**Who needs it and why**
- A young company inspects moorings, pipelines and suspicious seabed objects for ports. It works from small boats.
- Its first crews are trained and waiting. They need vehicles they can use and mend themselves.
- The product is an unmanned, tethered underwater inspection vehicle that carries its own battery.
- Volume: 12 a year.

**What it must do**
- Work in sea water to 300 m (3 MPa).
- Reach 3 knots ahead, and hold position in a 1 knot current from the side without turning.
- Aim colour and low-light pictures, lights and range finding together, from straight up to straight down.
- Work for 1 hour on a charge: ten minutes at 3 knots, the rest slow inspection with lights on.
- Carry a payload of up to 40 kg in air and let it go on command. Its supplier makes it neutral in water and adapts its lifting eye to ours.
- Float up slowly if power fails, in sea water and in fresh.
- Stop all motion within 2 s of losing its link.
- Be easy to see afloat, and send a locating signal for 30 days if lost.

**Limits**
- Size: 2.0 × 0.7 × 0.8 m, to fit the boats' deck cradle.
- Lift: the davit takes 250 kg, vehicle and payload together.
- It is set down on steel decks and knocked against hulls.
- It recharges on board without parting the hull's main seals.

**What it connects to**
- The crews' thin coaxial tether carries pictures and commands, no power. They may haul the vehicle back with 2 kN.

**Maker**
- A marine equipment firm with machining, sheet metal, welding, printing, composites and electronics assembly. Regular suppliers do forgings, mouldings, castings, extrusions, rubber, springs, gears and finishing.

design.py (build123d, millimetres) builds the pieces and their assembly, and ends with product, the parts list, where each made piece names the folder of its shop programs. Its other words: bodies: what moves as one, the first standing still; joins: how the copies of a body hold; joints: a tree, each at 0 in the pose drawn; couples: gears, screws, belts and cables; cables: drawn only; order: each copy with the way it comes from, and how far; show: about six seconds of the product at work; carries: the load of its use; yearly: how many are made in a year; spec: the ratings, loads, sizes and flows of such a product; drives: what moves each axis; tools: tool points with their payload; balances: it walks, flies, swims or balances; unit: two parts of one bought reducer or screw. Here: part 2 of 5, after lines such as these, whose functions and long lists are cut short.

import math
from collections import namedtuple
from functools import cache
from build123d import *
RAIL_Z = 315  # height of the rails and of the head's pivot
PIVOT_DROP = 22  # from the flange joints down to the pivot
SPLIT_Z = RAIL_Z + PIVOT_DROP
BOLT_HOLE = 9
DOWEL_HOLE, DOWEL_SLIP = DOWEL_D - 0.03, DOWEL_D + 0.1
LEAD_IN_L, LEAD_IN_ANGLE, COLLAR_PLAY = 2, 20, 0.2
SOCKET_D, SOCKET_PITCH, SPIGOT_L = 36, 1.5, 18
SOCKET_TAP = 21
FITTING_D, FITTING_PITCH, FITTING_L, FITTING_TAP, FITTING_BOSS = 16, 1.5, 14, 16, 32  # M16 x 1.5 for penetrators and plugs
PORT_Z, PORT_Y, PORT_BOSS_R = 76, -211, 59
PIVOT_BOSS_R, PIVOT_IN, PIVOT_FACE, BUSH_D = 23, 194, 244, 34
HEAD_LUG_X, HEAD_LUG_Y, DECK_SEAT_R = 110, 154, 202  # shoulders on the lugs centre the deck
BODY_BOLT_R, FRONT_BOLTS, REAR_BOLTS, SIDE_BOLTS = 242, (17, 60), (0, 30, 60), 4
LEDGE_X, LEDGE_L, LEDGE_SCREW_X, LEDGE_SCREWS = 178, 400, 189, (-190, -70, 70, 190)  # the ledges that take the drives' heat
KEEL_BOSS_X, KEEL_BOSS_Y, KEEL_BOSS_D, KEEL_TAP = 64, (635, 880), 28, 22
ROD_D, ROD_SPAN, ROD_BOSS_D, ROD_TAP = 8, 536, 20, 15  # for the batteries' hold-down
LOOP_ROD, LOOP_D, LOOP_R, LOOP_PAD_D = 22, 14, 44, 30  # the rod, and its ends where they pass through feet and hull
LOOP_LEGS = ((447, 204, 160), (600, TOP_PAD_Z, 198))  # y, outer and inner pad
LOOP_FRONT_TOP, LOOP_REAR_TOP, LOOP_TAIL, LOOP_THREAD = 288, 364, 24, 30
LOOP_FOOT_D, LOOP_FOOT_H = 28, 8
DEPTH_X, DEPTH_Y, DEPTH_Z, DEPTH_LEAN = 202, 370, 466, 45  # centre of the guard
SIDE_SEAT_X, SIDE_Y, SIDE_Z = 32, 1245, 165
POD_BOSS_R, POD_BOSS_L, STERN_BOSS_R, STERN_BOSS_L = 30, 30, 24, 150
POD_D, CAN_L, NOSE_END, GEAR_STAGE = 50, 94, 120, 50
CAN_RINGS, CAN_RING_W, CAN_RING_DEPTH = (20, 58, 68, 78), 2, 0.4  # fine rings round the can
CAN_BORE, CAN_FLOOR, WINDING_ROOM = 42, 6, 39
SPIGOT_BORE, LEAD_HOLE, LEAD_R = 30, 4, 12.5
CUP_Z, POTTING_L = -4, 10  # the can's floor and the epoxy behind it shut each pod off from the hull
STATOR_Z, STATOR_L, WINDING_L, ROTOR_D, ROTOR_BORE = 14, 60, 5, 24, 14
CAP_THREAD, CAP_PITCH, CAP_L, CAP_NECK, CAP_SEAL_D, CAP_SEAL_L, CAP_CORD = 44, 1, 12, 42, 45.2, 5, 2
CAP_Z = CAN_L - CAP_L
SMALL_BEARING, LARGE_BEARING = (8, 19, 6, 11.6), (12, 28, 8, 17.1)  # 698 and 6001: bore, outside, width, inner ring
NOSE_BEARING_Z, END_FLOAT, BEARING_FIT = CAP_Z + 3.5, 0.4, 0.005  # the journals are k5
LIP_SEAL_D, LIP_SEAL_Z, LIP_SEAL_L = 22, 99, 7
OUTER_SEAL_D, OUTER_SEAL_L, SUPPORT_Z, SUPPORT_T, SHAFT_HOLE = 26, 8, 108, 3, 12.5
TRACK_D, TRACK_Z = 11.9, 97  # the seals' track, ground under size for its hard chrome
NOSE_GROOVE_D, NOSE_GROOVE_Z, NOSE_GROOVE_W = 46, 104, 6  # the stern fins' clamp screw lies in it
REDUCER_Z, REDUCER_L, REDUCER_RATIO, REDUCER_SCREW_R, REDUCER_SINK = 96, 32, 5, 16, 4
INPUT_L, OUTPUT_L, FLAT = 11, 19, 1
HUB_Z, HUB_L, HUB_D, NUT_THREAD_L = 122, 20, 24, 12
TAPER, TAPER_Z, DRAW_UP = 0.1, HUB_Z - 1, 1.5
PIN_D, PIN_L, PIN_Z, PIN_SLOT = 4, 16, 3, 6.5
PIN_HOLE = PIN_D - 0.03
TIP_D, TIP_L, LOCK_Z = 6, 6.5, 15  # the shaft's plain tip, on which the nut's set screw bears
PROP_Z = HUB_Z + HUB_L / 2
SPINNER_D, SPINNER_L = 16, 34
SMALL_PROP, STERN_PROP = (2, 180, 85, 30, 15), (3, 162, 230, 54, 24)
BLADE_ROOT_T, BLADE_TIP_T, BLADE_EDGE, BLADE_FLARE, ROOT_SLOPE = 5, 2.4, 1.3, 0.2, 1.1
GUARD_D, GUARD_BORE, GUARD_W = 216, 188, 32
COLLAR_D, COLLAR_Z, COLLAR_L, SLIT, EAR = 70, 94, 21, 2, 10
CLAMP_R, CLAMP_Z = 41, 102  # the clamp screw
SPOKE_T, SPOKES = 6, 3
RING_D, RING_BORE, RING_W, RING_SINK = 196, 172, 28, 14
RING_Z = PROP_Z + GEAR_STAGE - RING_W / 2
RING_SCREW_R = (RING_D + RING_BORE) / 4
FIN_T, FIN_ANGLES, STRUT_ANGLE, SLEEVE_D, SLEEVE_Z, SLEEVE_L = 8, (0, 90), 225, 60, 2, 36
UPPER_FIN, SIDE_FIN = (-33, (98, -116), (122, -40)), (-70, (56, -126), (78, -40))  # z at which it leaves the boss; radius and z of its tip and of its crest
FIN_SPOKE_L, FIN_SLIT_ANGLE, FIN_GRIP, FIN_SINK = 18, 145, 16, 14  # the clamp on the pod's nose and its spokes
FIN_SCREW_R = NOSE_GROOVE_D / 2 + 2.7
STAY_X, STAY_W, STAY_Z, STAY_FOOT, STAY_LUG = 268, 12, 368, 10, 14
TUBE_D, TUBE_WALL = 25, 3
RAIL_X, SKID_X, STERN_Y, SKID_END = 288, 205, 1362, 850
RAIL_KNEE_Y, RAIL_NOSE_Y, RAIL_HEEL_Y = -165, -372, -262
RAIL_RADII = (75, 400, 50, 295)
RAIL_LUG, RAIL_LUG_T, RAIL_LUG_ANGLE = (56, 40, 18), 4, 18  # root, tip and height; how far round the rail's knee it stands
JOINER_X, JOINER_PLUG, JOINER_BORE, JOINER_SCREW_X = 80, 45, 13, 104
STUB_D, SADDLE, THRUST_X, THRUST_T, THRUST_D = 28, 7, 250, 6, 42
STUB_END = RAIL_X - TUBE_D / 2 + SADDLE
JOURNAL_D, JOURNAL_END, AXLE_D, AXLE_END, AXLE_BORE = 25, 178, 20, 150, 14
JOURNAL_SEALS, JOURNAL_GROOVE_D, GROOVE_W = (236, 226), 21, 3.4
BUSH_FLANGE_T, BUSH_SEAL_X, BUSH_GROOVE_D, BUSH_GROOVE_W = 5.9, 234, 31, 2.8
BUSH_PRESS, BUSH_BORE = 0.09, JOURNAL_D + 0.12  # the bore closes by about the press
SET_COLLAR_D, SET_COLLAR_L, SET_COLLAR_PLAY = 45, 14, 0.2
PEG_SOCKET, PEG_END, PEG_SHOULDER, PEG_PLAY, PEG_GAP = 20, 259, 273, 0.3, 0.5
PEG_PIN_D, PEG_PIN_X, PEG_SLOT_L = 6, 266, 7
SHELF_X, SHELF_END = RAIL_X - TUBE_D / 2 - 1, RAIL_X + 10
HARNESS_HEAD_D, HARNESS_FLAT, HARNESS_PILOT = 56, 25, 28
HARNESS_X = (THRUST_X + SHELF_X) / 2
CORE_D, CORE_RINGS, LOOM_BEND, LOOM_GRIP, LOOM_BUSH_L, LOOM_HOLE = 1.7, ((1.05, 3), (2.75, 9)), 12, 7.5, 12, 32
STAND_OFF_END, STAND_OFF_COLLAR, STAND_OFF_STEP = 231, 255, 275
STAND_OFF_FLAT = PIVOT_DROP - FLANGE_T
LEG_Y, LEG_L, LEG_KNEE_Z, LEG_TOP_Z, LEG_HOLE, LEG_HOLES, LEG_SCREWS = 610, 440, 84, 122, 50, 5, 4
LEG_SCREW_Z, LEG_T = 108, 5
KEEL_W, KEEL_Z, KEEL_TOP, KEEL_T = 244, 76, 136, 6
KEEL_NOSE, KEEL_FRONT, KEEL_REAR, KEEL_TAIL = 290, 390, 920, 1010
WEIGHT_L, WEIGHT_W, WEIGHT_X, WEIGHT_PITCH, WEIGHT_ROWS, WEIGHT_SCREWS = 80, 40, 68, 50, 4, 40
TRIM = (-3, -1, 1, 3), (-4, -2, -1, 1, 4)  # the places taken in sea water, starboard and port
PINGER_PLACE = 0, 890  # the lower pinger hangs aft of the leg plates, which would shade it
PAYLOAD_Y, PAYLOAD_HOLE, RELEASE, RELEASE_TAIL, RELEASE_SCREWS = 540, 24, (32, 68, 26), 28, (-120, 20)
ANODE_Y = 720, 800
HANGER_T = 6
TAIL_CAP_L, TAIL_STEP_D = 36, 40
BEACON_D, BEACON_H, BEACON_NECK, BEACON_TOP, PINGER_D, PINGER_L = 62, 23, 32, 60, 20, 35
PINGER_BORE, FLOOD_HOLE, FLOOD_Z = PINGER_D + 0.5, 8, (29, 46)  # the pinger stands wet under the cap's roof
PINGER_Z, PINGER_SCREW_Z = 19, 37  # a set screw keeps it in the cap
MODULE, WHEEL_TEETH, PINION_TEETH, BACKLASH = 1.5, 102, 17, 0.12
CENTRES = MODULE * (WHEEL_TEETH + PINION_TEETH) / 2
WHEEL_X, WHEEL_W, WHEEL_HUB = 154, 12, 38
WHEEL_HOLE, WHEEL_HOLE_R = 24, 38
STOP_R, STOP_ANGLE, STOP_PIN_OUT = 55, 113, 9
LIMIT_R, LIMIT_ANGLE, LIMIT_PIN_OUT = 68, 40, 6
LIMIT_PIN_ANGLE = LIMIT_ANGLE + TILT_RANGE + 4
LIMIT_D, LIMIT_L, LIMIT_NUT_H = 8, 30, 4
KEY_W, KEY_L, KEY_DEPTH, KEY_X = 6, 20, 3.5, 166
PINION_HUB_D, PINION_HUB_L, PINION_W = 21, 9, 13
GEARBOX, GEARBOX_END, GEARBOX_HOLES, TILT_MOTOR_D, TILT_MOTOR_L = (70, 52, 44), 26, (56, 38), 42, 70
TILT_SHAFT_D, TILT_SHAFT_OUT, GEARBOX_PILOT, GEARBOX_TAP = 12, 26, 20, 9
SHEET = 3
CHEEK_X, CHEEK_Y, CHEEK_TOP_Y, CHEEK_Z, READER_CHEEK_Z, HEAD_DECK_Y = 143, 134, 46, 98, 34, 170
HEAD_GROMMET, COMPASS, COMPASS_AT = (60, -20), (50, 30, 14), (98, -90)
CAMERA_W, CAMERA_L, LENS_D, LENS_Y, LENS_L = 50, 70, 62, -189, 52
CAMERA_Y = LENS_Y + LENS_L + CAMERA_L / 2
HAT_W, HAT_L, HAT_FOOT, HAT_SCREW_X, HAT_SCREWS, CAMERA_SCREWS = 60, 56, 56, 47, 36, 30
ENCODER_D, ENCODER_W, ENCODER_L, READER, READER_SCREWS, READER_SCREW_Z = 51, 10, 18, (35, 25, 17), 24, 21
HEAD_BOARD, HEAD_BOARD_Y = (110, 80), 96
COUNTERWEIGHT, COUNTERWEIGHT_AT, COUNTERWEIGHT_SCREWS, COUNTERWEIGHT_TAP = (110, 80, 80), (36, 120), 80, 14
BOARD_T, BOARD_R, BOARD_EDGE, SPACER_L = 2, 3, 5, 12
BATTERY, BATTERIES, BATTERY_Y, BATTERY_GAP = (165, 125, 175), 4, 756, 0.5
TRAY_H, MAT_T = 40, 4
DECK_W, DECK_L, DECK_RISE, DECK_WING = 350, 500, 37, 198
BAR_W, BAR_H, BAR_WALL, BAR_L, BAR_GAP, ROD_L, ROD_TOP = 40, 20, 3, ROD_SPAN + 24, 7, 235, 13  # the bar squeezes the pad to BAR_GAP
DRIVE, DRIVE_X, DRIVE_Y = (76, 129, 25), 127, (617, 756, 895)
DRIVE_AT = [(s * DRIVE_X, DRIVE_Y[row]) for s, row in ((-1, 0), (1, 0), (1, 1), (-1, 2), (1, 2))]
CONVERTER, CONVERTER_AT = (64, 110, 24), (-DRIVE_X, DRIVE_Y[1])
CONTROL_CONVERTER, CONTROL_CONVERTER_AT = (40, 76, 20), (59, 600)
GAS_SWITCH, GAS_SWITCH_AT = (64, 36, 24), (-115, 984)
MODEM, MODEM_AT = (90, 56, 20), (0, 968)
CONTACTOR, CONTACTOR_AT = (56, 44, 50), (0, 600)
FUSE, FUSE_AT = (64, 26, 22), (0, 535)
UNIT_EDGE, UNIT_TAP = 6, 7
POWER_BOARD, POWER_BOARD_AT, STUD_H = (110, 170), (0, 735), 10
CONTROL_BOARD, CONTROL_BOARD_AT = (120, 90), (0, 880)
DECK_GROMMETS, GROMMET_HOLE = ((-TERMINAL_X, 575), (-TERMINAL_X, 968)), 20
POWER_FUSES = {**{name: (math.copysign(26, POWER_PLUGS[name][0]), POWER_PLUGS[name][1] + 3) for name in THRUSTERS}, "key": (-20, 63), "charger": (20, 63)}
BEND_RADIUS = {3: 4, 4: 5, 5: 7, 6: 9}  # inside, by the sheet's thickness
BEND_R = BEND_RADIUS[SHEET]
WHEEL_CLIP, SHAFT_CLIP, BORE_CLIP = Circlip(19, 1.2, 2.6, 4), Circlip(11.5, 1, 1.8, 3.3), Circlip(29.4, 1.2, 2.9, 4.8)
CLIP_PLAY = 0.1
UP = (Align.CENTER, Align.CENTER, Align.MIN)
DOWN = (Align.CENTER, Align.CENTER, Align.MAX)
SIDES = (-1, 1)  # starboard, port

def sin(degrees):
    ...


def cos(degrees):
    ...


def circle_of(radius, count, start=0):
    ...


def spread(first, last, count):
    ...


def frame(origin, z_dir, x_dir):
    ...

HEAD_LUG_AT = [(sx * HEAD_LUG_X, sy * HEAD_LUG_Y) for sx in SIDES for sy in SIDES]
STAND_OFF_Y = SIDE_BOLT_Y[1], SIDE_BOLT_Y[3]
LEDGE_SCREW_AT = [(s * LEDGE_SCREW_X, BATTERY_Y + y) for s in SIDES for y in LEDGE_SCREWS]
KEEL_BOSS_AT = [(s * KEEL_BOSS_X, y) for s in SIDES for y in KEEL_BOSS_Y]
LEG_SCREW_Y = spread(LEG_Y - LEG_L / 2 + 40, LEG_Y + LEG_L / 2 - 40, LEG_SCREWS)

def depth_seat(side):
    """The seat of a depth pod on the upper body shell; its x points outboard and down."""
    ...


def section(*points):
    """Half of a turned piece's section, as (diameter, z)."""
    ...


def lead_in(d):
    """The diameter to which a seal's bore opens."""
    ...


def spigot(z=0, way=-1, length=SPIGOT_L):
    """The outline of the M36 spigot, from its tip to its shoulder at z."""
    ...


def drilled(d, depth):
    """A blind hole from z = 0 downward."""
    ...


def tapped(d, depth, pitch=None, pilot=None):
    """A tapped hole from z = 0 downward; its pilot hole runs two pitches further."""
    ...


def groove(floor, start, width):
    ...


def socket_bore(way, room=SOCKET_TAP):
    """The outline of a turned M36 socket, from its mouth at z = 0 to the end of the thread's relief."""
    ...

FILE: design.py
@cache
def make_beacon_cap():
    """It comes off by hand, with its pinger; an O-ring's friction keeps it from working loose."""
    roof = PINGER_Z + PINGER_L
    with BuildPart() as cap:
        revolve(section(*socket_bore(1, PINGER_Z), (PINGER_BORE, PINGER_Z + 0.5), (PINGER_BORE, roof), (0, roof), (0, BEACON_TOP), (BEACON_NECK - 2, BEACON_TOP),
                        (BEACON_NECK, BEACON_TOP - 1), (BEACON_NECK, BEACON_H), (BEACON_D - 2, BEACON_H), (BEACON_D, BEACON_H - 1), (BEACON_D, 1), (BEACON_D - 2, 0)), Axis.Z)
        with Locations((0, 0, PINGER_SCREW_Z)):
            Cylinder(2, BEACON_NECK, rotation=(0, 90, 0), align=UP, mode=Mode.SUBTRACT)  # M4 for the set screw
        with Locations(*[(0, 0, z) for z in FLOOD_Z]):
            Cylinder(FLOOD_HOLE / 2, BEACON_NECK, rotation=(-90, 0, 0), align=UP, mode=Mode.SUBTRACT)  # water in, air out
    return cap.part


def pod_mouth(end):
    """The outline of the M44 x 1 mouth that takes a nose, from the pod's outside to its bore."""
    seal, thread = end - CAP_SEAL_L, end - CAP_L
    return [(POD_D, end - 0.5), (POD_D - 1, end), (lead_in(CAP_SEAL_D), end), (CAP_SEAL_D, end - LEAD_IN_L), (CAP_SEAL_D, seal), (CAP_THREAD, seal),
            (CAP_THREAD, thread), (CAP_THREAD + 0.4, thread), (CAP_THREAD + 0.4, thread - 2), (CAN_BORE, thread - 2)]


def pod_plug():
    """The outline of the M44 x 1 plug that enters the can, from its tip to the pod's outside."""
    seal, collar = CAN_L - CAP_SEAL_L, CAP_SEAL_D - COLLAR_PLAY
    return [(CAP_THREAD - 1.6, CAP_Z), (CAP_THREAD, CAP_Z + 0.8), (CAP_THREAD, seal), (CAP_NECK, seal), (CAP_NECK, CAN_L - LEAD_IN_L), (collar, CAN_L - LEAD_IN_L),
            (collar, CAN_L), (POD_D - 1, CAN_L), (POD_D, CAN_L + 0.5)]


LEAD_AT = [(LEAD_R * cos(a), LEAD_R * sin(a)) for a in (60, 120, 240, 300)]
REDUCER_SCREW_AT = circle_of(REDUCER_SCREW_R, 3)
CLIP_ROOM = 2.5


@cache
def make_motor_can():
    seat, floor = SMALL_BEARING[1], CAN_FLOOR - SMALL_BEARING[2] - END_FLOAT
    with BuildPart() as can:
        revolve(section(*spigot(), (POD_D - 1, 0), (POD_D, 0.5), *pod_mouth(CAN_L), (CAN_BORE, STATOR_Z), (WINDING_ROOM, STATOR_Z), (WINDING_ROOM, CAN_FLOOR),
                        (seat + 0.8, CAN_FLOOR), (seat, CAN_FLOOR - 0.4), (seat, floor), (seat - 2, floor), (seat - 2, floor - 0.6), (0, floor - 0.6),
                        (0, CUP_Z), (SPIGOT_BORE, CUP_Z), (SPIGOT_BORE, -SPIGOT_L)), Axis.Z)
        for z in CAN_RINGS:
            revolve(groove(POD_D - 2 * CAN_RING_DEPTH, z, CAN_RING_W), Axis.Z, mode=Mode.SUBTRACT)
        with Locations(*LEAD_AT):
            Cylinder(LEAD_HOLE / 2, 3 * CAN_FLOOR, mode=Mode.SUBTRACT)
    return can.part


@cache
def make_pod_nose():
    seat, shoulder = LARGE_BEARING[1] - 0.014, NOSE_BEARING_Z + LARGE_BEARING[2]  # N7
    slot = NOSE_BEARING_Z - BORE_CLIP.t - CLIP_PLAY
    with BuildPart() as nose:
        revolve(section(*pod_plug(), (POD_D, NOSE_END - 5), (OUTER_SEAL_D + 6, NOSE_END), (OUTER_SEAL_D + 1, NOSE_END), (OUTER_SEAL_D, NOSE_END - 1),
                        (OUTER_SEAL_D, SUPPORT_Z), (LIP_SEAL_D + 0.8, SUPPORT_Z), (LIP_SEAL_D, SUPPORT_Z - 1), (LIP_SEAL_D, LIP_SEAL_Z), (SHAFT_HOLE, LIP_SEAL_Z),
                        (SHAFT_HOLE, shoulder + CLIP_ROOM), (seat - 4, shoulder + CLIP_ROOM), (seat - 4, shoulder), (seat, shoulder),
                        (seat, NOSE_BEARING_Z), (BORE_CLIP.groove, NOSE_BEARING_Z), (BORE_CLIP.groove, slot), (seat, slot), (seat, CAP_Z + 0.5), (seat + 1, CAP_Z)), Axis.Z)
        revolve(groove(NOSE_GROOVE_D, NOSE_GROOVE_Z - NOSE_GROOVE_W / 2, NOSE_GROOVE_W), Axis.Z, mode=Mode.SUBTRACT)
    return nose.part


@cache
def make_seal_support():
    """Lies on the step in the nose and backs the outer seal"""
    outside = OUTER_SEAL_D - 0.1
    with BuildPart() as support:
        revolve(section((SHAFT_HOLE, 0), (outside - 0.6, 0), (outside, 0.3), (outside, SUPPORT_T), (SHAFT_HOLE, SUPPORT_T)), Axis.Z)
    return support.part


@cache
def make_gear_case():
    _, seat, width, _ = SMALL_BEARING
    with BuildPart() as case:
        revolve(section(*pod_plug(), *pod_mouth(CAN_L + GEAR_STAGE), (CAN_BORE, REDUCER_Z), (seat - 2, REDUCER_Z), (seat - 2, CAP_Z + width),
                        (seat, CAP_Z + width), (seat, CAP_Z + 0.4), (seat + 0.8, CAP_Z)), Axis.Z)
        with Locations(*[Pos(x, y, CAP_Z) * Rot(180, 0, 0) for x, y in REDUCER_SCREW_AT]):
            CounterBoreHole(1.7, 3, REDUCER_SINK, REDUCER_Z - CAP_Z)
    return case.part


@cache
def make_tail_cap():
    step = HANGER_T - TAIL_CAP_L
    with BuildPart() as cap:
        revolve(section(*socket_bore(-1), (FITTING_D, -SOCKET_TAP - 0.5), (FITTING_D, -TAIL_CAP_L), (TAIL_STEP_D - 1, -TAIL_CAP_L), (TAIL_STEP_D, 0.5 - TAIL_CAP_L),
                        (TAIL_STEP_D, step), (POD_D, step), (POD_D, -0.5), (POD_D - 1, 0)), Axis.Z)
    return cap.part


ROTOR_SEAT, TAPER_END = ROTOR_BORE - 0.03, HUB_Z + HUB_L - DRAW_UP
SMALL_JOURNAL, LARGE_JOURNAL = SMALL_BEARING[0] + BEARING_FIT, LARGE_BEARING[0] + BEARING_FIT
SHAFT_END = HUB_Z + HUB_L - 0.5 + NUT_THREAD_L + TIP_L
MOTOR_SHAFT_END = REDUCER_Z + INPUT_L - 0.5
OUTPUT_END = REDUCER_Z + REDUCER_L
OUTPUT_TAIL, OUTPUT_FLAT = OUTPUT_END - OUTPUT_L + 1, OUTPUT_L - 4


def rotor_end():
    """The outline of a shaft's tail journal and its shoulder."""
    journal, shoulder = SMALL_JOURNAL, SMALL_BEARING[0] + 3
    return [(0, 0), (journal - 1, 0), (journal, 0.5), (journal, CAN_FLOOR), (shoulder, CAN_FLOOR), (shoulder, STATOR_Z - 4)]


def taper(z):
    """The diameter of the propeller's seat, that far along the pod."""
    return TRACK_D - TAPER * (z - TAPER_Z)


def propeller_end(shift):
    """The outline of a shaft from its nose journal, past the circlip's groove, the taper and the M8 thread, to its tip."""
    journal, top = LARGE_JOURNAL, HUB_Z + HUB_L - 0.5
    near = NOSE_BEARING_Z + LARGE_BEARING[2]
    far = near + SHAFT_CLIP.t + CLIP_PLAY
    steps = ((journal, NOSE_BEARING_Z), (journal, near), (SHAFT_CLIP.groove, near), (SHAFT_CLIP.groove, far), (journal, far), (journal, TRACK_Z - 1), (TRACK_D, TRACK_Z),
             (TRACK_D, TAPER_Z), (taper(TAPER_END), TAPER_END), (6.3, TAPER_END), (6.3, top + 2.5), (8, top + 2.5),
             (8, top + NUT_THREAD_L - 1), (TIP_D, top + NUT_THREAD_L), (TIP_D, SHAFT_END), (0, SHAFT_END))
    return [(d, z + shift) for d, z in steps]


def flat(d, start, length):
    """What a flat takes off the +x side of a shaft."""
    with BuildPart() as cut:
        with Locations((d / 2 - FLAT, 0, start)):
            Box(5, 2 * d, length, align=(Align.MIN, Align.CENTER, Align.MIN))
    return cut.part


@cache
def make_direct_shaft():
    """The rotor goes on from the tail, after the nose's circlip, up to the collar."""
    collar, top = LARGE_BEARING[0] + 4, STATOR_Z + STATOR_L
    with BuildPart() as shaft:
        revolve(section(*rotor_end(), (ROTOR_SEAT, STATOR_Z - 1), (ROTOR_SEAT, top), (collar, top), (collar, NOSE_BEARING_Z), *propeller_end(0)), Axis.Z)
        with Locations((0, 0, HUB_Z + PIN_Z)):
            Cylinder(PIN_HOLE / 2, PIN_L, rotation=(90, 0, 0), mode=Mode.SUBTRACT)
    return shaft.part


@cache
def make_motor_shaft():
    journal = SMALL_JOURNAL
    with BuildPart() as shaft:
        revolve(section(*rotor_end(), (ROTOR_BORE + 3, STATOR_Z - 4), (ROTOR_BORE + 3, STATOR_Z), (ROTOR_SEAT, STATOR_Z), (ROTOR_SEAT, CAP_Z - 5),
                        (journal + 3, CAP_Z - 3), (journal + 3, CAP_Z), (journal, CAP_Z), (journal, MOTOR_SHAFT_END - 0.5), (journal - 1, MOTOR_SHAFT_END), (0, MOTOR_SHAFT_END)), Axis.Z)
        add(flat(SMALL_BEARING[0], REDUCER_Z - 1, INPUT_L + 2), mode=Mode.SUBTRACT)
    return shaft.part


@cache
def make_propeller_shaft():
    journal, tail, collar = LARGE_BEARING[0], OUTPUT_TAIL, OUTPUT_END + END_FLOAT
    with BuildPart() as shaft:
        revolve(section((0, tail), (journal - 1, tail), (journal, tail + 0.5), (journal, collar), (journal + 4, collar), (journal + 4, NOSE_BEARING_Z + GEAR_STAGE),
                        *propeller_end(GEAR_STAGE)), Axis.Z)
        add(flat(journal, tail, OUTPUT_FLAT), mode=Mode.SUBTRACT)
        with Locations((0, 0, HUB_Z + GEAR_STAGE + PIN_Z)):
            Cylinder(PIN_HOLE / 2, PIN_L, rotation=(90, 0, 0), mode=Mode.SUBTRACT)
    return shaft.part


def blade_stations(size, hand):
    """Radius, half chord, half rise and thickness of a blade at each station."""
    _, d, pitch, chord, depth = size
    root, tip, rows = HUB_D / 2 - 3, d / 2 - 0.5, []
    for along, width in ((0, 0.5), (0.2, 0.8), (0.4, 0.97), (0.6, 1), (0.8, 0.88), (0.93, 0.62), (1, 0.3)):
        r = root + along * (tip - root)
        slope = min(ROOT_SLOPE, pitch / (2 * math.pi * max(r, HUB_D * 0.9)))
        rise = min(depth / 2, HUB_L / 2 - 2.5 + BLADE_FLARE * max(0, r - HUB_D / 2))
        half = min(width * chord / 2, rise / slope)
        rows.append((r, half, hand * half * slope, BLADE_ROOT_T + along * (BLADE_TIP_T - BLADE_ROOT_T)))
    return rows


def blade_section(r, half, rise, across):
    lean = math.hypot(half, rise) / half
    z, edge, thickness = HUB_L / 2, lean * BLADE_EDGE / 2, lean * across
    with BuildSketch(Plane.YZ.offset(r)) as sketch:
        with BuildLine():
            Bezier((-half, z - rise + edge), (0, z + thickness - edge), (half, z + rise + edge))
            Line((half, z + rise + edge), (half, z + rise - edge))
            Bezier((half, z + rise - edge), (0, z - thickness + edge), (-half, z - rise - edge))
            Line((-half, z - rise - edge), (-half, z - rise + edge))
        make_face()
    return sketch.sketch


def blade(size, hand):
    with BuildPart() as wing:
        loft([blade_section(*row) for row in blade_stations(size, hand)])
    return wing.part


def propeller(size, hand):
    wing = blade(size, hand)
    with BuildPart() as screw:
        Cylinder(HUB_D / 2, HUB_L, align=UP, rotation=(0, 0, 180 / size[0]))
        with PolarLocations(0, size[0]):
            add(wing)
        Cone(taper(HUB_Z) / 2, taper(HUB_Z + HUB_L) / 2, HUB_L, align=UP, mode=Mode.SUBTRACT)
        with BuildSketch():
            SlotOverall(PIN_L + 3, PIN_D + 0.5, rotation=90)  # for the drive pin
        extrude(amount=PIN_SLOT, mode=Mode.SUBTRACT)
    return screw.part


@cache
def make_right_small_propeller():
    return propeller(SMALL_PROP, 1)


@cache
def make_left_small_propeller():
    return propeller(SMALL_PROP, -1)


@cache
def make_right_stern_propeller():
    return propeller(STERN_PROP, 1)


@cache
def make_left_stern_propeller():
    return propeller(STERN_PROP, -1)


SPINNER_TAP, SPINNER_PILOT, TOMMY_Z = 13, 19, 23.5


@cache
def make_spinner_nut():
    with BuildPart() as nut:
        revolve(section((0, 0), (SPINNER_D - 1, 0), (SPINNER_D, 0.5), (SPINNER_D, SPINNER_TAP), (3, SPINNER_L), (0, SPINNER_L)), Axis.Z)
        with Locations(Rot(180, 0, 0)):
            add(tapped(8, SPINNER_TAP, pilot=SPINNER_PILOT), mode=Mode.SUBTRACT)
        with Locations((0, 0, LOCK_Z)):
            Cylinder(2, SPINNER_D, rotation=(0, 90, 0), align=UP, mode=Mode.SUBTRACT)  # M4 for the set screw
        with Locations((0, 0, TOMMY_Z)):
            Cylinder(1.5, SPINNER_D, rotation=(90, 0, 0), mode=Mode.SUBTRACT)  # for a tommy bar
    return nut.part


def vane(points, thickness):
    """A plate in the x-z plane with rounded edges, from its outline as (radius, z)."""
    with BuildPart() as plate:
        with BuildSketch(Plane.XZ):
            Polygon(*points, align=None)
        extrude(amount=thickness / 2, both=True)
        fillet([e for f in plate.faces().filter_by(Axis.Y) for e in f.edges()], thickness / 3)
    return plate.part


STAY_PAD = depth_seat(1).inverse() * frame((STAY_X, DEPTH_Y, STAY_Z - SPLIT_Z), (0, 0, -1), (1, 0, 0))


@cache
def make_spoked_guard():
    rear, bore, middle = PROP_Z - GUARD_W / 2, GUARD_BORE / 2, (GUARD_D + GUARD_BORE) / 4
    with BuildPart() as guard:
        with BuildSketch(Plane.XZ):
            with Locations((middle, PROP_Z)):
                RectangleRounded((GUARD_D - GUARD_BORE) / 2, GUARD_W, 6)
        revolve(axis=Axis.Z)
        with Locations((0, 0, COLLAR_Z)):
            Cylinder(COLLAR_D / 2, COLLAR_L, align=UP)
        with PolarLocations(0, SPOKES, 180 / SPOKES):
            add(vane([(POD_D / 2, COLLAR_Z + 1), (middle, rear - 7), (middle + 3, rear + 8), (bore, rear + 8), (bore - 5, rear + 3), (COLLAR_D / 2 + 4, rear + 1), (POD_D / 2, COLLAR_Z + COLLAR_L - 2)], SPOKE_T))
        with BuildSketch(Plane.XZ):
            with Locations((CLAMP_R - 8, CLAMP_Z + 2)):
                RectangleRounded(29, 18, 4)  # the clamp's ears
        extrude(amount=EAR + SLIT / 2, both=True)
        with Locations(STAY_PAD):
            Cylinder(STAY_LUG / 2, 16, align=DOWN)
            Cylinder(3, 10, align=DOWN, mode=Mode.SUBTRACT)  # for an M5 insert
        Cylinder(POD_D / 2, 2 * NOSE_END, mode=Mode.SUBTRACT)
        with Locations((CLAMP_R, 0, CLAMP_Z)):
            Box(CLAMP_R, SLIT, 2 * COLLAR_L, mode=Mode.SUBTRACT)
            Cylinder(2.75, 3 * EAR, rotation=(90, 0, 0), mode=Mode.SUBTRACT)
    return guard.part


RING_SCREW_AT = [(RING_SCREW_R * cos(a), RING_SCREW_R * sin(a)) for a in (*FIN_ANGLES, STRUT_ANGLE)]
FIN_CLAMP = Rot(0, 0, FIN_SLIT_ANGLE) * frame((FIN_SCREW_R, 0, GEAR_STAGE + NOSE_GROOVE_Z), (0, 1, 0), (1, 0, 0))


def stern_fins(*shapes):
    """Two swept fins and a strut on a sleeve, and three spokes on a clamp just ahead of the propeller; they carry the stern ring."""
    root, tip, sleeve_end, collar = POD_D / 2, RING_SCREW_R, SLEEVE_Z + SLEEVE_L, GEAR_STAGE + COLLAR_Z
    ends = [(tip + 4, RING_Z - 3), (tip - 4, RING_Z - 3), (root, sleeve_end - 4), (root, SLEEVE_Z + 3)]
    blades = [vane([*ends, (POD_BOSS_R + 3, SLEEVE_Z + 1), (POD_BOSS_R + 3, heel), *corners], FIN_T) for heel, *corners in shapes]
    strut = vane([*ends, (POD_BOSS_R + 6, SLEEVE_Z + 3), (tip + 4, RING_Z - 30)], FIN_T)
    spoke = vane([(root - 1, collar + 1), (tip - 2, collar + 1), (tip + 2, collar + 1 + FIN_SPOKE_L), (root - 1, collar + 1 + FIN_SPOKE_L)], SPOKE_T)
    with BuildPart() as fins:
        with Locations((0, 0, SLEEVE_Z)):
            Cylinder(SLEEVE_D / 2, SLEEVE_L, align=UP, rotation=(0, 0, 135))
        for angle, fin in zip(FIN_ANGLES, blades):
            with Locations(Rot(0, 0, angle)):
                add(fin)
        with Locations(Rot(0, 0, STRUT_ANGLE)):
            add(strut)
        with Locations((0, 0, collar)):
            Cylinder(COLLAR_D / 2, COLLAR_L, align=UP, rotation=(0, 0, 45))
        with Locations(*[Rot(0, 0, a) for a in (*FIN_ANGLES, STRUT_ANGLE)]):
            add(spoke)
        with Locations(*[(x, y, RING_Z) for x, y in RING_SCREW_AT]):
            Cone(3.5, 6, 26, align=DOWN)
            Cylinder(2.5, 10, align=DOWN, mode=Mode.SUBTRACT)  # for an M4 insert
        with Locations(FIN_CLAMP):
            Box(POD_D / 2, 2 * COLLAR_L, SLIT, mode=Mode.SUBTRACT)
            Cylinder(2.75, POD_D + 3, mode=Mode.SUBTRACT)
        with Locations(FIN_CLAMP * Pos(0, 0, FIN_GRIP)):
            Cylinder(4.5, FIN_SINK, align=UP, mode=Mode.SUBTRACT)
        with BuildSketch(Plane(FIN_CLAMP).offset(-FIN_GRIP)):
            add(hexagon(NUT[5][0] + 0.3))  # the nut's trap
            Rectangle(FIN_SINK, NUT[5][0] + 0.3, align=(Align.MIN, Align.CENTER))
        extrude(amount=-NUT[5][2] - 0.5, mode=Mode.SUBTRACT)
        Cylinder(POD_D / 2, RING_Z, align=UP, mode=Mode.SUBTRACT)
        Cylinder(POD_D / 2 + 0.1, CAN_L, align=UP, mode=Mode.SUBTRACT)
    return fins.part


@cache
def make_stern_fins():
    return stern_fins(SIDE_FIN, UPPER_FIN)


@cache
def make_port_stern_fins():
    return stern_fins(UPPER_FIN, SIDE_FIN)


@cache
def make_stern_ring():
    with BuildPart() as ring:
        with BuildSketch(Plane.XZ):
            with Locations((RING_SCREW_R, RING_W / 2)):
                RectangleRounded((RING_D - RING_BORE) / 2, RING_W, 3)
        revolve(axis=Axis.Z)
        with Locations(*[(x, y, RING_W) for x, y in RING_SCREW_AT]):
            CounterBoreHole(2.25, 3.75, RING_SINK)
    return ring.part


# ---- Frame
def bends(corners, radii):
    """For each corner of a bent tube: where its bend starts, its middle and where it ends."""
    arcs = []
    for before, corner, after, radius in zip(map(Vector, corners), map(Vector, corners[1:]), map(Vector, corners[2:]), radii):
        come, go = (corner - before).normalized(), (after - corner).normalized()
        half = come.get_angle(go) / 2
        reach = radius * sin(half) / cos(half)
        arcs.append((corner - come * reach, corner + (go - come).normalized() * (radius / cos(half) - radius), corner + go * reach))
    return arcs


def bent(corners, radii, d, wall=None):
    with BuildPart() as tube:
        with BuildLine() as path:
            end = Vector(corners[0])
            for arc in bends(corners, radii):
                Line(end, arc[0])
                ThreePointArc(*arc)
                end = arc[2]
            Line(end, corners[-1])
        with BuildSketch(Plane(origin=corners[0], z_dir=Vector(corners[1]) - Vector(corners[0]))):
            Circle(d / 2)
            if wall:
                Circle(d / 2 - wall, mode=Mode.SUBTRACT)
        sweep(path=path.wire())
    return tube.part


def rail_corners(side):
    corners = ((JOINER_X, STERN_Y, RAIL_Z), (RAIL_X, STERN_Y, RAIL_Z), (RAIL_X, RAIL_KNEE_Y, RAIL_Z), (SKID_X, RAIL_NOSE_Y, RAIL_Z),
               (SKID_X, RAIL_HEEL_Y, TUBE_D / 2), (SKID_X, SKID_END, TUBE_D / 2))
    return [(side * x, y, z) for x, y, z in corners]


def rail(side, *holes):
    """Guard rail and skid in one tube, open at its ends so that it floods."""
    with BuildPart() as tube:
        add(bent(rail_corners(side), RAIL_RADII, TUBE_D, TUBE_WALL))
        with Locations((side * JOINER_SCREW_X, STERN_Y, RAIL_Z), *holes):
            Cylinder(3.3, 2 * TUBE_D, mode=Mode.SUBTRACT)
    return tube.part


@cache
def make_port_rail():
    return rail(1, (RAIL_X, 0, RAIL_Z))


@cache
def make_starboard_rail():
    return rail(-1)


@cache
def make_rail_lug():
    root, tip, height = RAIL_LUG
    with BuildPart() as lug:
        with BuildSketch() as sketch:
            Polygon((-root / 2, 0), (root / 2, 0), (tip / 2, height), (-tip / 2, height), align=None)
            fillet(sketch.vertices().group_by(Axis.Y)[-1], 2)
        extrude(amount=RAIL_LUG_T)
    return lug.part


@cache
def make_rail_joiner():
    """Closes the two rails across the stern"""
    plug, end = TUBE_D - 2 * TUBE_WALL - 0.4, JOINER_X + JOINER_PLUG
    half = [(TUBE_D, JOINER_X), (plug, JOINER_X), (plug, end - 1), (plug - 2, end), (JOINER_BORE, end)]
    with BuildPart() as joiner:
        revolve(section(*half, *[(d, -z) for d, z in half[::-1]]), Axis.Z)
        with Locations((0, 0, JOINER_SCREW_X), (0, 0, -JOINER_SCREW_X)):
            Cylinder(3.3, 2 * TUBE_D, rotation=(90, 0, 0), mode=Mode.SUBTRACT)
    return joiner.part

HANGER_POD = SIDE_Y - STERN_Y, SIDE_Z - RAIL_Z


@cache
def make_thruster_hanger():
    """Hangs the side thruster from the joiner"""
    pod = Vector(HANGER_POD)
    with BuildPart() as hanger:
        with BuildSketch():
            with Locations(Location(pod / 2, math.degrees(math.atan2(pod.Y, pod.X)))):
                SlotCenterToCenter(pod.length, POD_D + 6)
            Circle(TUBE_D / 2 + 0.1, mode=Mode.SUBTRACT)
            with Locations(pod):
                Circle(TAIL_STEP_D / 2 + 0.1, mode=Mode.SUBTRACT)
        extrude(amount=HANGER_T)
    return hanger.part


def saddle():
    """The rail as the stubs meet it: their z runs outboard from the middle of the vehicle, their x aft."""
    with BuildPart() as rail:
        with Locations((0, 0, RAIL_X)):
            Cylinder(TUBE_D / 2, 2 * STUB_D, rotation=(0, 90, 0))
    return rail.part


JOURNAL_SEAT, AXLE_SEAT = JOURNAL_D - 0.06, AXLE_D - 0.02


def trunnion(*outboard):
    """From the axle's end to the thrust collar, and on along that outline."""
    journal, axle = JOURNAL_SEAT, AXLE_SEAT
    with BuildPart() as stub:
        revolve(section((0, AXLE_END), (axle - 1, AXLE_END), (axle, AXLE_END + 0.5), (axle, JOURNAL_END), (journal - 1.4, JOURNAL_END), (journal, JOURNAL_END + 2), (journal, THRUST_X),
                        (THRUST_D, THRUST_X), *outboard), Axis.Z)
        for z in JOURNAL_SEALS:
            revolve(groove(JOURNAL_GROOVE_D, z - GROOVE_W / 2, GROOVE_W), Axis.Z, mode=Mode.SUBTRACT)
    return stub.part


PEG_D, PEG_PIN_HOLE, PEG_SLOT_W = PEG_SOCKET - PEG_PLAY, PEG_PIN_D - 0.03, PEG_PIN_D + 0.04
PEG_FLOOR, PEG_MOUTH = PEG_END - PEG_GAP, PEG_SHOULDER - PEG_GAP


@cache
def make_keyed_trunnion():
    thrust, slot = THRUST_X + THRUST_T, WHEEL_CLIP.t + CLIP_PLAY
    with BuildPart() as stub:
        add(trunnion((THRUST_D, thrust - 1), (THRUST_D - 2, thrust), (STUB_D, thrust), (STUB_D, PEG_MOUTH), (PEG_SOCKET + 1, PEG_MOUTH), (PEG_SOCKET, PEG_MOUTH - 0.5),
                     (PEG_SOCKET, PEG_FLOOR), (0, PEG_FLOOR)))
        revolve(groove(WHEEL_CLIP.groove, WHEEL_X - slot, slot), Axis.Z, mode=Mode.SUBTRACT)
        with BuildSketch(Plane.YZ.offset(AXLE_D / 2 - KEY_DEPTH)):
            with Locations((0, KEY_X)):
                SlotOverall(KEY_L, KEY_W, rotation=90)
        extrude(amount=KEY_W, mode=Mode.SUBTRACT)
        with Locations((0, 0, PEG_PIN_X)):
            Cylinder(PEG_PIN_HOLE / 2, THRUST_D, rotation=(0, 90, 0), mode=Mode.SUBTRACT)
    return stub.part


@cache
def make_trunnion_peg():
    """Welded to the starboard rail. The pin in its slot carries the head's weight and the tilt drive's torque, and can rock both ways."""
    with BuildPart() as peg:
        revolve(section((0, PEG_END), (PEG_D - 2, PEG_END), (PEG_D, PEG_END + 1), (PEG_D, PEG_SHOULDER), (STUB_D, PEG_SHOULDER), (STUB_D, STUB_END), (0, STUB_END)), Axis.Z)
        add(saddle(), mode=Mode.SUBTRACT)
        with BuildSketch(Plane.YZ):
            with Locations((0, PEG_PIN_X)):
                SlotOverall(PEG_SLOT_L, PEG_SLOT_W, rotation=90)
        extrude(amount=PEG_D, both=True, mode=Mode.SUBTRACT)
    return peg.part


HARNESS_SEAT = frame((HARNESS_FLAT, 0, HARNESS_X), (1, 0, 0), (0, 0, 1))
SHELF = frame((-TUBE_D / 2, 0, RAIL_X), (1, 0, 0), (0, 0, 1))
HARNESS_BORE_L = HARNESS_X - AXLE_END + 4


@cache
def make_hollow_trunnion():
    """Its stout head seats the harness's connector; its x points down. The edge where the two bores meet is rounded by hand"""
    head = HARNESS_HEAD_D
    with BuildPart() as stub:
        add(trunnion((head, THRUST_X), (head, SHELF_END - 1), (head - 2, SHELF_END), (0, SHELF_END)))
        with Locations(Pos(0, 0, AXLE_END) * Rot(180, 0, 0)):
            add(drilled(AXLE_BORE, HARNESS_BORE_L), mode=Mode.SUBTRACT)
        with Locations((HARNESS_FLAT, 0, THRUST_X), (-TUBE_D / 2, 0, SHELF_X)):
            Box(head, head, SHELF_END - THRUST_X, align=(Align.MIN, Align.CENTER, Align.MIN), mode=Mode.SUBTRACT)
        with Locations(HARNESS_SEAT):
            add(tapped(FITTING_D, FITTING_TAP, FITTING_PITCH, HARNESS_PILOT), mode=Mode.SUBTRACT)
        with Locations(SHELF):
            Cylinder(3, THRUST_D / 2, align=DOWN, mode=Mode.SUBTRACT)  # M6 for the screw through the rail
    return stub.part


@cache
def make_trunnion_bush():
    outside, flange = BUSH_D + BUSH_PRESS, PIVOT_FACE + BUSH_FLANGE_T
    with BuildPart() as bush:
        revolve(section((BUSH_BORE, PIVOT_IN), (outside - 1.6, PIVOT_IN), (outside, PIVOT_IN + 2), (outside, PIVOT_FACE), (THRUST_D, PIVOT_FACE), (THRUST_D, flange),
                        (BUSH_BORE + 1.6, flange), (BUSH_BORE, flange - 2)), Axis.Z)
        revolve(groove(BUSH_GROOVE_D, BUSH_SEAL_X - BUSH_GROOVE_W / 2, BUSH_GROOVE_W), Axis.Z, mode=Mode.SUBTRACT)
    return bush.part


@cache
def make_set_collar():
    """Set against the inside of the shell, it keeps a rail from springing out of the head"""
    with BuildPart() as collar:
        add(make_ring(JOURNAL_D, SET_COLLAR_D, SET_COLLAR_L))
        chamfer(collar.edges().filter_by(GeomType.CIRCLE), 0.5)
        with Locations((0, 0, SET_COLLAR_L / 2)):
            Cylinder(3, SET_COLLAR_D, rotation=(0, 90, 0), align=UP, mode=Mode.SUBTRACT)  # M6 for the set screw
    return collar.part


STAND_OFF_THREADS = (BODY_BOLT_R, 8), (STAY_X, 5)


@cache
def make_stand_off():
    """Carries the body under its flange; y points up."""
    collar = STAND_OFF_COLLAR + THRUST_T
    with BuildPart() as stub:
        revolve(section((0, STAND_OFF_END), (STUB_D - 2, STAND_OFF_END), (STUB_D, STAND_OFF_END + 1), (STUB_D, STAND_OFF_COLLAR), (THRUST_D, STAND_OFF_COLLAR),
                        (THRUST_D, collar - 1), (THRUST_D - 2, collar), (STUB_D, collar), (STUB_D, STUB_END), (0, STUB_END)), Axis.Z)
        for start, end in ((STAND_OFF_END, STAND_OFF_COLLAR), (collar, STAND_OFF_STEP)):
            with Locations((0, STAND_OFF_FLAT, start)):
                Box(STUB_D, STUB_D, end - start, align=(Align.CENTER, Align.MIN, Align.MIN), mode=Mode.SUBTRACT)
        for z, thread in STAND_OFF_THREADS:
            with Locations((0, 0, z)):
                Cylinder(thread / 2, THRUST_D, rotation=(90, 0, 0), mode=Mode.SUBTRACT)
        add(saddle(), mode=Mode.SUBTRACT)
    return stub.part


def loop_corners():
    (front, _, front_pad), (rear, _, rear_pad) = LOOP_LEGS
    return [(0, front, front_pad - LOOP_TAIL), (0, front, LOOP_FRONT_TOP), (0, rear, LOOP_REAR_TOP), (0, rear, rear_pad - LOOP_TAIL)]


@cache
def make_lifting_loop():
    """Its ends are turned down as far as the tops of the feet, before it is bent"""
    with BuildPart() as loop:
        add(bent(loop_corners(), (LOOP_R, LOOP_R), LOOP_ROD))
        with Locations(*[(0, y, top) for y, top, _ in LOOP_LEGS]):
            add(make_ring(LOOP_D, 2 * LOOP_ROD, 100, LOOP_FOOT_H - 100), mode=Mode.SUBTRACT)
    return loop.part


@cache
def make_loop_foot():
    """Welded round a leg of the loop, on its top only, in a jig that copies the hull's two pads; its flat sole closes the O-ring's groove."""
    bore = LOOP_D + 0.1
    with BuildPart() as foot:
        revolve(section((bore, 0), (LOOP_FOOT_D, 0), (LOOP_FOOT_D, LOOP_FOOT_H - 3), (LOOP_FOOT_D - 6, LOOP_FOOT_H), (bore, LOOP_FOOT_H)), Axis.Z)
    return foot.part


@cache
def make_trim_weight():
    with BuildPart() as weight:
        Box(WEIGHT_L, WEIGHT_W, WEIGHT_W, align=DOWN)
        with GridLocations(WEIGHT_SCREWS, 0, 2, 1):
            Hole(3.3)
    return weight.part


@cache
def make_pinger_holder():
    """Screwed under the keel like a trim weight; the pinger goes in from above and stands on the lip"""
    with BuildPart() as holder:
        Box(WEIGHT_L, WEIGHT_W, WEIGHT_W, align=DOWN)
        with GridLocations(WEIGHT_SCREWS, 0, 2, 1):
            Hole(3.3)
        Cylinder(PINGER_BORE / 2, PINGER_L, align=DOWN, mode=Mode.SUBTRACT)
        Cylinder(PINGER_D / 2 - 3, WEIGHT_W + 1, align=DOWN, mode=Mode.SUBTRACT)
        with Locations((0, 0, -FLOOD_HOLE)):
            Cylinder(FLOOD_HOLE / 2, WEIGHT_W + 2, rotation=(90, 0, 0), mode=Mode.SUBTRACT)  # water in, air out
    return holder.part


@cache
def make_counterweight():
    """Brings the head's centre of mass back toward its pivot, and stands to port against the tilt drive"""
    with BuildPart() as weight:
        Box(*COUNTERWEIGHT, align=DOWN)
        with Locations(*[(s * COUNTERWEIGHT_SCREWS / 2, 0, 0) for s in SIDES]):
            add(tapped(6, COUNTERWEIGHT_TAP), mode=Mode.SUBTRACT)
    return weight.part


# ---- Bent sheet
def folded(plane, line, thickness=SHEET):
    """The section of a bent sheet, from the corners of its middle line."""
    corners, radius = [Vector(p) for p in line], BEND_RADIUS[thickness]
    ways = [(b - a).normalized() for a, b in zip(corners, corners[1:])]
    lefts = [Vector(-w.Y, w.X) for w in ways]
    mitres = [(a + b) / (1 + a.dot(b)) * thickness / 2 for a, b in zip([lefts[0], *lefts], [*lefts, lefts[-1]])]
    with BuildSketch(plane) as sketch:
        Polygon(*[c - m for c, m in zip(corners, mitres)], *[c + m for c, m in zip(corners, mitres)][::-1], align=None)
        for corner, mitre, come, go in zip(corners[1:], mitres[1:], ways, ways[1:]):
            inside = mitre * math.copysign(1, come.cross(go).Z)
            fillet(sketch.vertices().sort_by_distance(corner + inside)[0], radius)
            fillet(sketch.vertices().sort_by_distance(corner - inside)[0], radius + thickness)
    return sketch.sketch


def mirrored(half):
    """A middle line from its half at +x."""
    return [(-x, z) for x, z in half[::-1]] + half


def pierce(plane, holes, reach=SHEET):
    """Round holes (u, v, diameter) through a sheet that lies at the plane."""
    with BuildPart() as punches:
        with BuildSketch(plane):
            for u, v, d in holes:
                with Locations((u, v)):
                    Circle(d / 2)
        extrude(amount=reach + 0.5, both=True)
    return punches.part


@cache
def make_guard_stay():
    rear, low, high = STAND_OFF_Y[0], RAIL_Z + STAND_OFF_FLAT + SHEET / 2, STAY_Z - SHEET / 2
    with BuildPart() as stay:
        extrude(folded(Plane.YZ, [(DEPTH_Y - STAY_FOOT, high), (DEPTH_Y + 2 * STAY_FOOT, high), (rear - 2 * STAY_FOOT, low), (rear + STAY_FOOT, low)]), STAY_W / 2, both=True)
        add(pierce(Plane.XY.offset(high), [(0, DEPTH_Y, 5.5)]), mode=Mode.SUBTRACT)
        add(pierce(Plane.XY.offset(low), [(0, rear, 5.5)]), mode=Mode.SUBTRACT)
    return stay.part


@cache
def make_leg_plate():
    skid, knee = Vector(SKID_X, 0, TUBE_D / 2), Vector(KEEL_W / 2 + LEG_T / 2, 0, LEG_KNEE_Z)
    slope = (knee - skid).normalized()
    foot = skid + slope * TUBE_D / 2
    with BuildPart() as leg:
        extrude(folded(Plane.XZ, [(foot.X, foot.Z), (knee.X, knee.Z), (knee.X, LEG_TOP_Z)], LEG_T), LEG_L / 2, both=True)
        add(pierce(Plane((foot + knee) / 2, (0, 1, 0), (slope.Z, 0, -slope.X)), [(y, 0, LEG_HOLE) for y in spread(48 - LEG_L / 2, LEG_L / 2 - 48, LEG_HOLES)]), mode=Mode.SUBTRACT)
        add(pierce(Plane.YZ.offset(knee.X), [(y - LEG_Y, LEG_SCREW_Z, 6.6) for y in LEG_SCREW_Y]), mode=Mode.SUBTRACT)
    return leg.part


WEIGHT_PLACES = {(s, row): (s * WEIGHT_X, KEEL_BOSS_Y[0] + row * WEIGHT_PITCH) for s in SIDES for row in range(-WEIGHT_ROWS, WEIGHT_ROWS + 1) if row}
WEIGHT_AT = [WEIGHT_PLACES[s, row] for s, rows in zip(SIDES, TRIM) for row in rows]
WEIGHT_HOLE_AT, WEIGHT_SCREW_AT = [[(x + s * WEIGHT_SCREWS / 2, y) for x, y in [*places, PINGER_PLACE] for s in SIDES] for places in (WEIGHT_PLACES.values(), WEIGHT_AT)]
FLOOR_NUT_AT = [(0, y) for y in ANODE_Y] + WEIGHT_HOLE_AT
RELEASE_HOLE_AT = [(0, y) for y in RELEASE_SCREWS]
CLINCH_HOLE = 8.7


@cache
def make_keel():
    """A flooded sled on which the body stands; it carries the trim weights, the anodes and the payload."""
    corner = KEEL_T + BEND_RADIUS[KEEL_T]
    side, floor, start = KEEL_W / 2 - KEEL_T / 2, KEEL_Z + KEEL_T / 2, KEEL_Z + corner + KEEL_T
    flat_width = KEEL_W - 2 * corner
    with BuildPart() as keel:
        extrude(folded(Plane.XZ.offset(-KEEL_FRONT), mirrored([(side, floor), (side, KEEL_TOP)]), KEEL_T), KEEL_REAR - KEEL_FRONT, (0, 1, 0))
        extrude(folded(Plane.YZ, [(KEEL_NOSE, KEEL_TOP - 8), (KEEL_FRONT - 10, floor), (KEEL_FRONT + 10, floor)], KEEL_T), flat_width / 2 - KEEL_T / 2, both=True)
        for s in SIDES:
            with BuildSketch(Plane.YZ.offset(s * side)):
                Polygon((KEEL_NOSE, KEEL_TOP), (KEEL_NOSE, KEEL_TOP - 8), (KEEL_FRONT - 24, start), (KEEL_REAR + 18, start), (KEEL_TAIL, KEEL_TOP - 8), (KEEL_TAIL, KEEL_TOP), align=None)
            extrude(amount=KEEL_T / 2, both=True)
            add(pierce(Plane.YZ.offset(s * side), [(y, LEG_SCREW_Z, CLINCH_HOLE) for y in LEG_SCREW_Y]), mode=Mode.SUBTRACT)
        holes = [(x, y, 11) for x, y in KEEL_BOSS_AT] + [(x, y, CLINCH_HOLE) for x, y in FLOOR_NUT_AT]
        holes += [(0, PAYLOAD_Y, PAYLOAD_HOLE)] + [(x, PAYLOAD_Y + y, 6.6) for x, y in RELEASE_HOLE_AT]
        add(pierce(Plane.XY.offset(floor), holes), mode=Mode.SUBTRACT)
    return keel.part


def board_holes(size, at=(0, 0)):
    return [(at[0] + sx * (size[0] / 2 - BOARD_EDGE), at[1] + sy * (size[1] / 2 - BOARD_EDGE)) for sx in SIDES for sy in SIDES]


def unit_holes(size, at=(0, 0)):
    """Two fixing holes on the diagonal of a bought unit."""
    return [(at[0] + s * (size[0] / 2 - UNIT_EDGE), at[1] + s * (size[1] / 2 - UNIT_EDGE)) for s in SIDES]


MOTOR_Z = CENTRES - PIVOT_DROP
GEARBOX_HOLE_AT = [(GEARBOX_END - GEARBOX[0] / 2 + sx * GEARBOX_HOLES[0] / 2, sy * GEARBOX_HOLES[1] / 2) for sx in SIDES for sy in SIDES]
LIMIT_AT = [(s * LIMIT_R * sin(LIMIT_ANGLE), LIMIT_R * cos(LIMIT_ANGLE) - PIVOT_DROP) for s in SIDES]
COUNTERWEIGHT_SCREW_AT = [(COUNTERWEIGHT_AT[0] + s * COUNTERWEIGHT_SCREWS / 2, COUNTERWEIGHT_AT[1]) for s in SIDES]
HAT_SCREW_AT = [(sx * HAT_SCREW_X, sy * HAT_SCREWS / 2) for sx in SIDES for sy in SIDES]
HEAD_SPACER_AT = board_holes(HEAD_BOARD, (0, HEAD_BOARD_Y))
SPACER_HOLE = 4.2


@cache
def make_head_deck():
    """Carries all that is in the head. Its cheeks hold the tilt motor and the encoder's reader, and run from lug to lug to keep the gears in mesh"""
    cheek = CHEEK_X - SHEET / 2
    with BuildPart() as deck:
        extrude(folded(Plane.XZ, [(-cheek, CHEEK_Z), (-cheek, 0), (cheek, 0), (cheek, READER_CHEEK_Z)]), CHEEK_Y, both=True)
        with BuildSketch(Plane.YZ):
            Polygon(*mirrored([(CHEEK_Y, -SHEET), (CHEEK_Y, READER_CHEEK_Z), (CHEEK_TOP_Y, CHEEK_Z)][::-1]), align=None)
        extrude(amount=CHEEK_X + 1, both=True, mode=Mode.INTERSECT)
        with BuildSketch():
            Rectangle(2 * (CHEEK_X - 2 * SHEET - BEND_R), 2 * HEAD_DECK_Y)
            Circle(DECK_SEAT_R - 0.15, mode=Mode.INTERSECT)
        extrude(amount=SHEET / 2, both=True)
        holes = ([(x, y, 6.6) for x, y in HEAD_LUG_AT] + [(x, y + CAMERA_Y, 4.5) for x, y in HAT_SCREW_AT] + [(x, y, SPACER_HOLE) for x, y in HEAD_SPACER_AT]
                 + [(x, y, 4.5) for x, y in unit_holes(COMPASS, COMPASS_AT)] + [(x, y, 6.6) for x, y in COUNTERWEIGHT_SCREW_AT] + [(0, 0, LOOM_HOLE), (*HEAD_GROMMET, GROMMET_HOLE)])
        add(pierce(Plane.XY, holes), mode=Mode.SUBTRACT)
        holes = [(0, MOTOR_Z, GEARBOX_PILOT + 0.2), (0, STOP_R - PIVOT_DROP, 6.6)] + [(-x, MOTOR_Z + y, 5.5) for x, y in GEARBOX_HOLE_AT] + [(y, z, LIMIT_D + 0.5) for y, z in LIMIT_AT]
        add(pierce(Plane.YZ.offset(-cheek), holes), mode=Mode.SUBTRACT)
        add(pierce(Plane.YZ.offset(cheek), [(s * READER_SCREWS / 2, READER_SCREW_Z, 4) for s in SIDES]), mode=Mode.SUBTRACT)  # wide, to set the reader's gap
    return deck.part


HAT_H = PORT_Z - CAMERA_W / 2 - SHEET / 2


@cache
def make_camera_bracket():
    wall, top = HAT_W / 2 - SHEET / 2, HAT_H - SHEET / 2
    with BuildPart() as bracket:
        extrude(folded(Plane.XZ, mirrored([(wall, top), (wall, SHEET / 2), (HAT_FOOT, SHEET / 2)])), HAT_L / 2, both=True)
        add(pierce(Plane.XY, [(x, y, 4.5) for x, y in HAT_SCREW_AT]), mode=Mode.SUBTRACT)
        add(pierce(Plane.XY.offset(top), [(0, s * CAMERA_SCREWS / 2, 4.5) for s in SIDES]), mode=Mode.SUBTRACT)
    return bracket.part


PACK_L = BATTERIES * (BATTERY[1] + BATTERY_GAP)
TRAY_SCREW_AT = [(x, y - BATTERY_Y) for x, y in KEEL_BOSS_AT]


@cache
def make_battery_tray():
    side, end, floor = BATTERY[0] / 2 + BATTERY_GAP + SHEET / 2, PACK_L / 2 + SHEET / 2, SHEET / 2
    with BuildPart() as tray:
        extrude(folded(Plane.XZ, mirrored([(side, floor), (side, TRAY_H)])), end - 4 * SHEET, both=True)
        extrude(folded(Plane.YZ, mirrored([(end, floor), (end, TRAY_H)])), side - 4 * SHEET, both=True)
        add(pierce(Plane.XY, [(x, y, 6.6) for x, y in TRAY_SCREW_AT]), mode=Mode.SUBTRACT)
    return tray.part


@cache
def make_battery_mat():
    """Lifts the batteries over the tray's screws"""
    with BuildPart() as mat:
        with BuildSketch():
            RectangleRounded(BATTERY[0] - 2 * BEND_R, PACK_L - 2 * BEND_R - 2, 10)
            with Locations(*TRAY_SCREW_AT):
                Circle(7, mode=Mode.SUBTRACT)
        extrude(amount=MAT_T)
    return mat.part


@cache
def make_battery_bar():
    """Drawn down on the batteries by two rods in the hull"""
    with BuildPart() as bar:
        with BuildSketch(Plane.XZ):
            with Locations((0, BAR_H / 2)):
                Rectangle(BAR_W, BAR_H)
                Rectangle(BAR_W - 2 * BAR_WALL, BAR_H - 2 * BAR_WALL, mode=Mode.SUBTRACT)
        extrude(amount=BAR_L / 2, both=True)
        with Locations(*[(0, s * ROD_SPAN / 2) for s in SIDES]):
            Cylinder(BOLT_HOLE / 2, BAR_H, align=UP, mode=Mode.SUBTRACT)
    return bar.part


UNITS = [*[(DRIVE, at) for at in DRIVE_AT], (CONVERTER, CONVERTER_AT), (CONTROL_CONVERTER, CONTROL_CONVERTER_AT), (MODEM, MODEM_AT), (CONTACTOR, CONTACTOR_AT),
         (FUSE, FUSE_AT), (GAS_SWITCH, GAS_SWITCH_AT)]
UNIT_SCREW_AT = [hole for size, at in UNITS for hole in unit_holes(size, at)]
SPACER_AT = board_holes(POWER_BOARD, POWER_BOARD_AT) + board_holes(CONTROL_BOARD, CONTROL_BOARD_AT)
DECK_TOP = DECK_RISE + SHEET


@cache
def make_electronics_deck():
    """Bridges the batteries. Its wings lie in heat paste on the hull's ledges, all along the drives"""
    wall, top = DECK_W / 2 - SHEET / 2, DECK_RISE + SHEET / 2
    with BuildPart() as deck:
        extrude(folded(Plane.XZ.offset(-BATTERY_Y), mirrored([(wall, top), (wall, SHEET / 2), (DECK_WING, SHEET / 2)])), LEDGE_L / 2, both=True)
        with BuildSketch(Plane.XY.offset(DECK_RISE)):
            with Locations((0, BATTERY_Y)):
                RectangleRounded(DECK_W - 2 * (2 * SHEET + BEND_R), DECK_L, 10)
        extrude(amount=SHEET)
        add(pierce(Plane.XY, [(x, y, 6.6) for x, y in LEDGE_SCREW_AT]), mode=Mode.SUBTRACT)
        holes = [(x, y, 4.5) for x, y in UNIT_SCREW_AT] + [(x, y, SPACER_HOLE) for x, y in SPACER_AT] + [(x, y, GROMMET_HOLE) for x, y in DECK_GROMMETS]
        add(pierce(Plane.XY.offset(top), holes), mode=Mode.SUBTRACT)
    return deck.part


def board(size, pegs=()):
    with BuildPart() as plate:
        with BuildSketch():
            RectangleRounded(*size, BOARD_R)
            with Locations(*board_holes(size)):
                Circle(1.6, mode=Mode.SUBTRACT)
            if pegs:
                with Locations(*pegs):
                    Circle(1.2, mode=Mode.SUBTRACT)
        extrude(amount=BOARD_T)
    return plate.part


@cache
def make_power_board():
    return board(POWER_BOARD, POWER_FUSES.values())


@cache
def make_control_board():
    return board(CONTROL_BOARD)


@cache
def make_head_board():
    return board(HEAD_BOARD)


# ---- Tilt gears
def gear_outline(teeth):
    """Involute teeth of 20 degrees, with one tooth on +x."""
    pitch = MODULE * teeth / 2
    base, root, tip = pitch * cos(20), pitch - 1.25 * MODULE, pitch + MODULE
    roll = lambda r: math.degrees(math.sqrt(max(r * r / base**2 - 1, 0)) - math.acos(min(base / r, 1)))
    half = lambda r: 90 / teeth - math.degrees(BACKLASH / 2 / pitch) + roll(pitch) - roll(r)
    at = lambda r, a: (r * cos(a), r * sin(a))
    low, edges = max(base, root), []
    for k in range(teeth):
        a = 360 * k / teeth
        for s in SIDES:
            edges.append(Edge.make_three_point_arc(*[at(r, a + s * half(r)) for r in (low, (low + tip) / 2, tip)]))
            if low > root:
                edges.append(Edge.make_line(at(root, a + s * half(low)), at(low, a + s * half(low))))
        edges.append(Edge.make_three_point_arc(at(tip, a - half(tip)), at(tip, a), at(tip, a + half(tip))))
        edges.append(Edge.make_three_point_arc(at(root, a + half(low)), at(root, a + 180 / teeth), at(root, a + 360 / teeth - half(low))))
    return Face(Wire.combine(edges)[0])


STOP_PIN_AT, LIMIT_PIN_AT = [[(s * r * sin(angle), -r * cos(angle)) for s in SIDES] for r, angle in ((STOP_R, STOP_ANGLE), (LIMIT_R, LIMIT_PIN_ANGLE))]
WHEEL_HOLE_AT = circle_of(WHEEL_HOLE_R, 6)
WHEEL_L, KEYWAY_R, PINION_FLAT = JOURNAL_END - WHEEL_X, AXLE_D / 2 + 2.8, TILT_SHAFT_D / 2 - FLAT + 0.02


@cache
def make_tilt_wheel():
    with BuildPart() as wheel:
        extrude(gear_outline(WHEEL_TEETH), WHEEL_W, (0, 0, 1))
        revolve(section((0, 0), (WHEEL_HUB, 0), (WHEEL_HUB, WHEEL_L - 1), (WHEEL_HUB - 2, WHEEL_L), (0, WHEEL_L)), Axis.Z)
        revolve(section((0, 0), (AXLE_D, 0), (AXLE_D, WHEEL_L - 0.5), (AXLE_D + 1, WHEEL_L), (0, WHEEL_L)), Axis.Z, mode=Mode.SUBTRACT)
        Box(KEYWAY_R, KEY_W, WHEEL_L, align=(Align.MIN, Align.CENTER, Align.MIN), mode=Mode.SUBTRACT)
        add(pierce(Plane.XY, [(x, y, WHEEL_HOLE) for x, y in WHEEL_HOLE_AT] + [(x, y, DOWEL_HOLE) for x, y in STOP_PIN_AT + LIMIT_PIN_AT], WHEEL_W), mode=Mode.SUBTRACT)
    return wheel.part


@cache
def make_tilt_pinion():
    with BuildPart() as pinion:
        Cylinder(PINION_HUB_D / 2, PINION_HUB_L, align=UP, rotation=(0, 0, 180))
        extrude(Pos(0, 0, PINION_HUB_L) * gear_outline(PINION_TEETH), PINION_W, (0, 0, 1))
        with BuildSketch():
            Circle(TILT_SHAFT_D / 2)
            split(bisect_by=Plane.YZ.offset(PINION_FLAT), keep=Keep.BOTTOM)  # the shaft's flat carries the torque
        extrude(amount=TILT_SHAFT_OUT, mode=Mode.SUBTRACT)
        with Locations((0, 0, PINION_HUB_L / 2)):
            Cylinder(2, PINION_HUB_D, rotation=(0, 90, 0), align=UP, mode=Mode.SUBTRACT)  # M4 for the set screw
    return pinion.part


# ---- Standard parts; a screw's origin lies under its head
CAP_HEAD = {3: (5.5, 2.5), 4: (7, 3), 5: (8.5, 4), 6: (10, 5)}  # ISO 4762: diameter, key
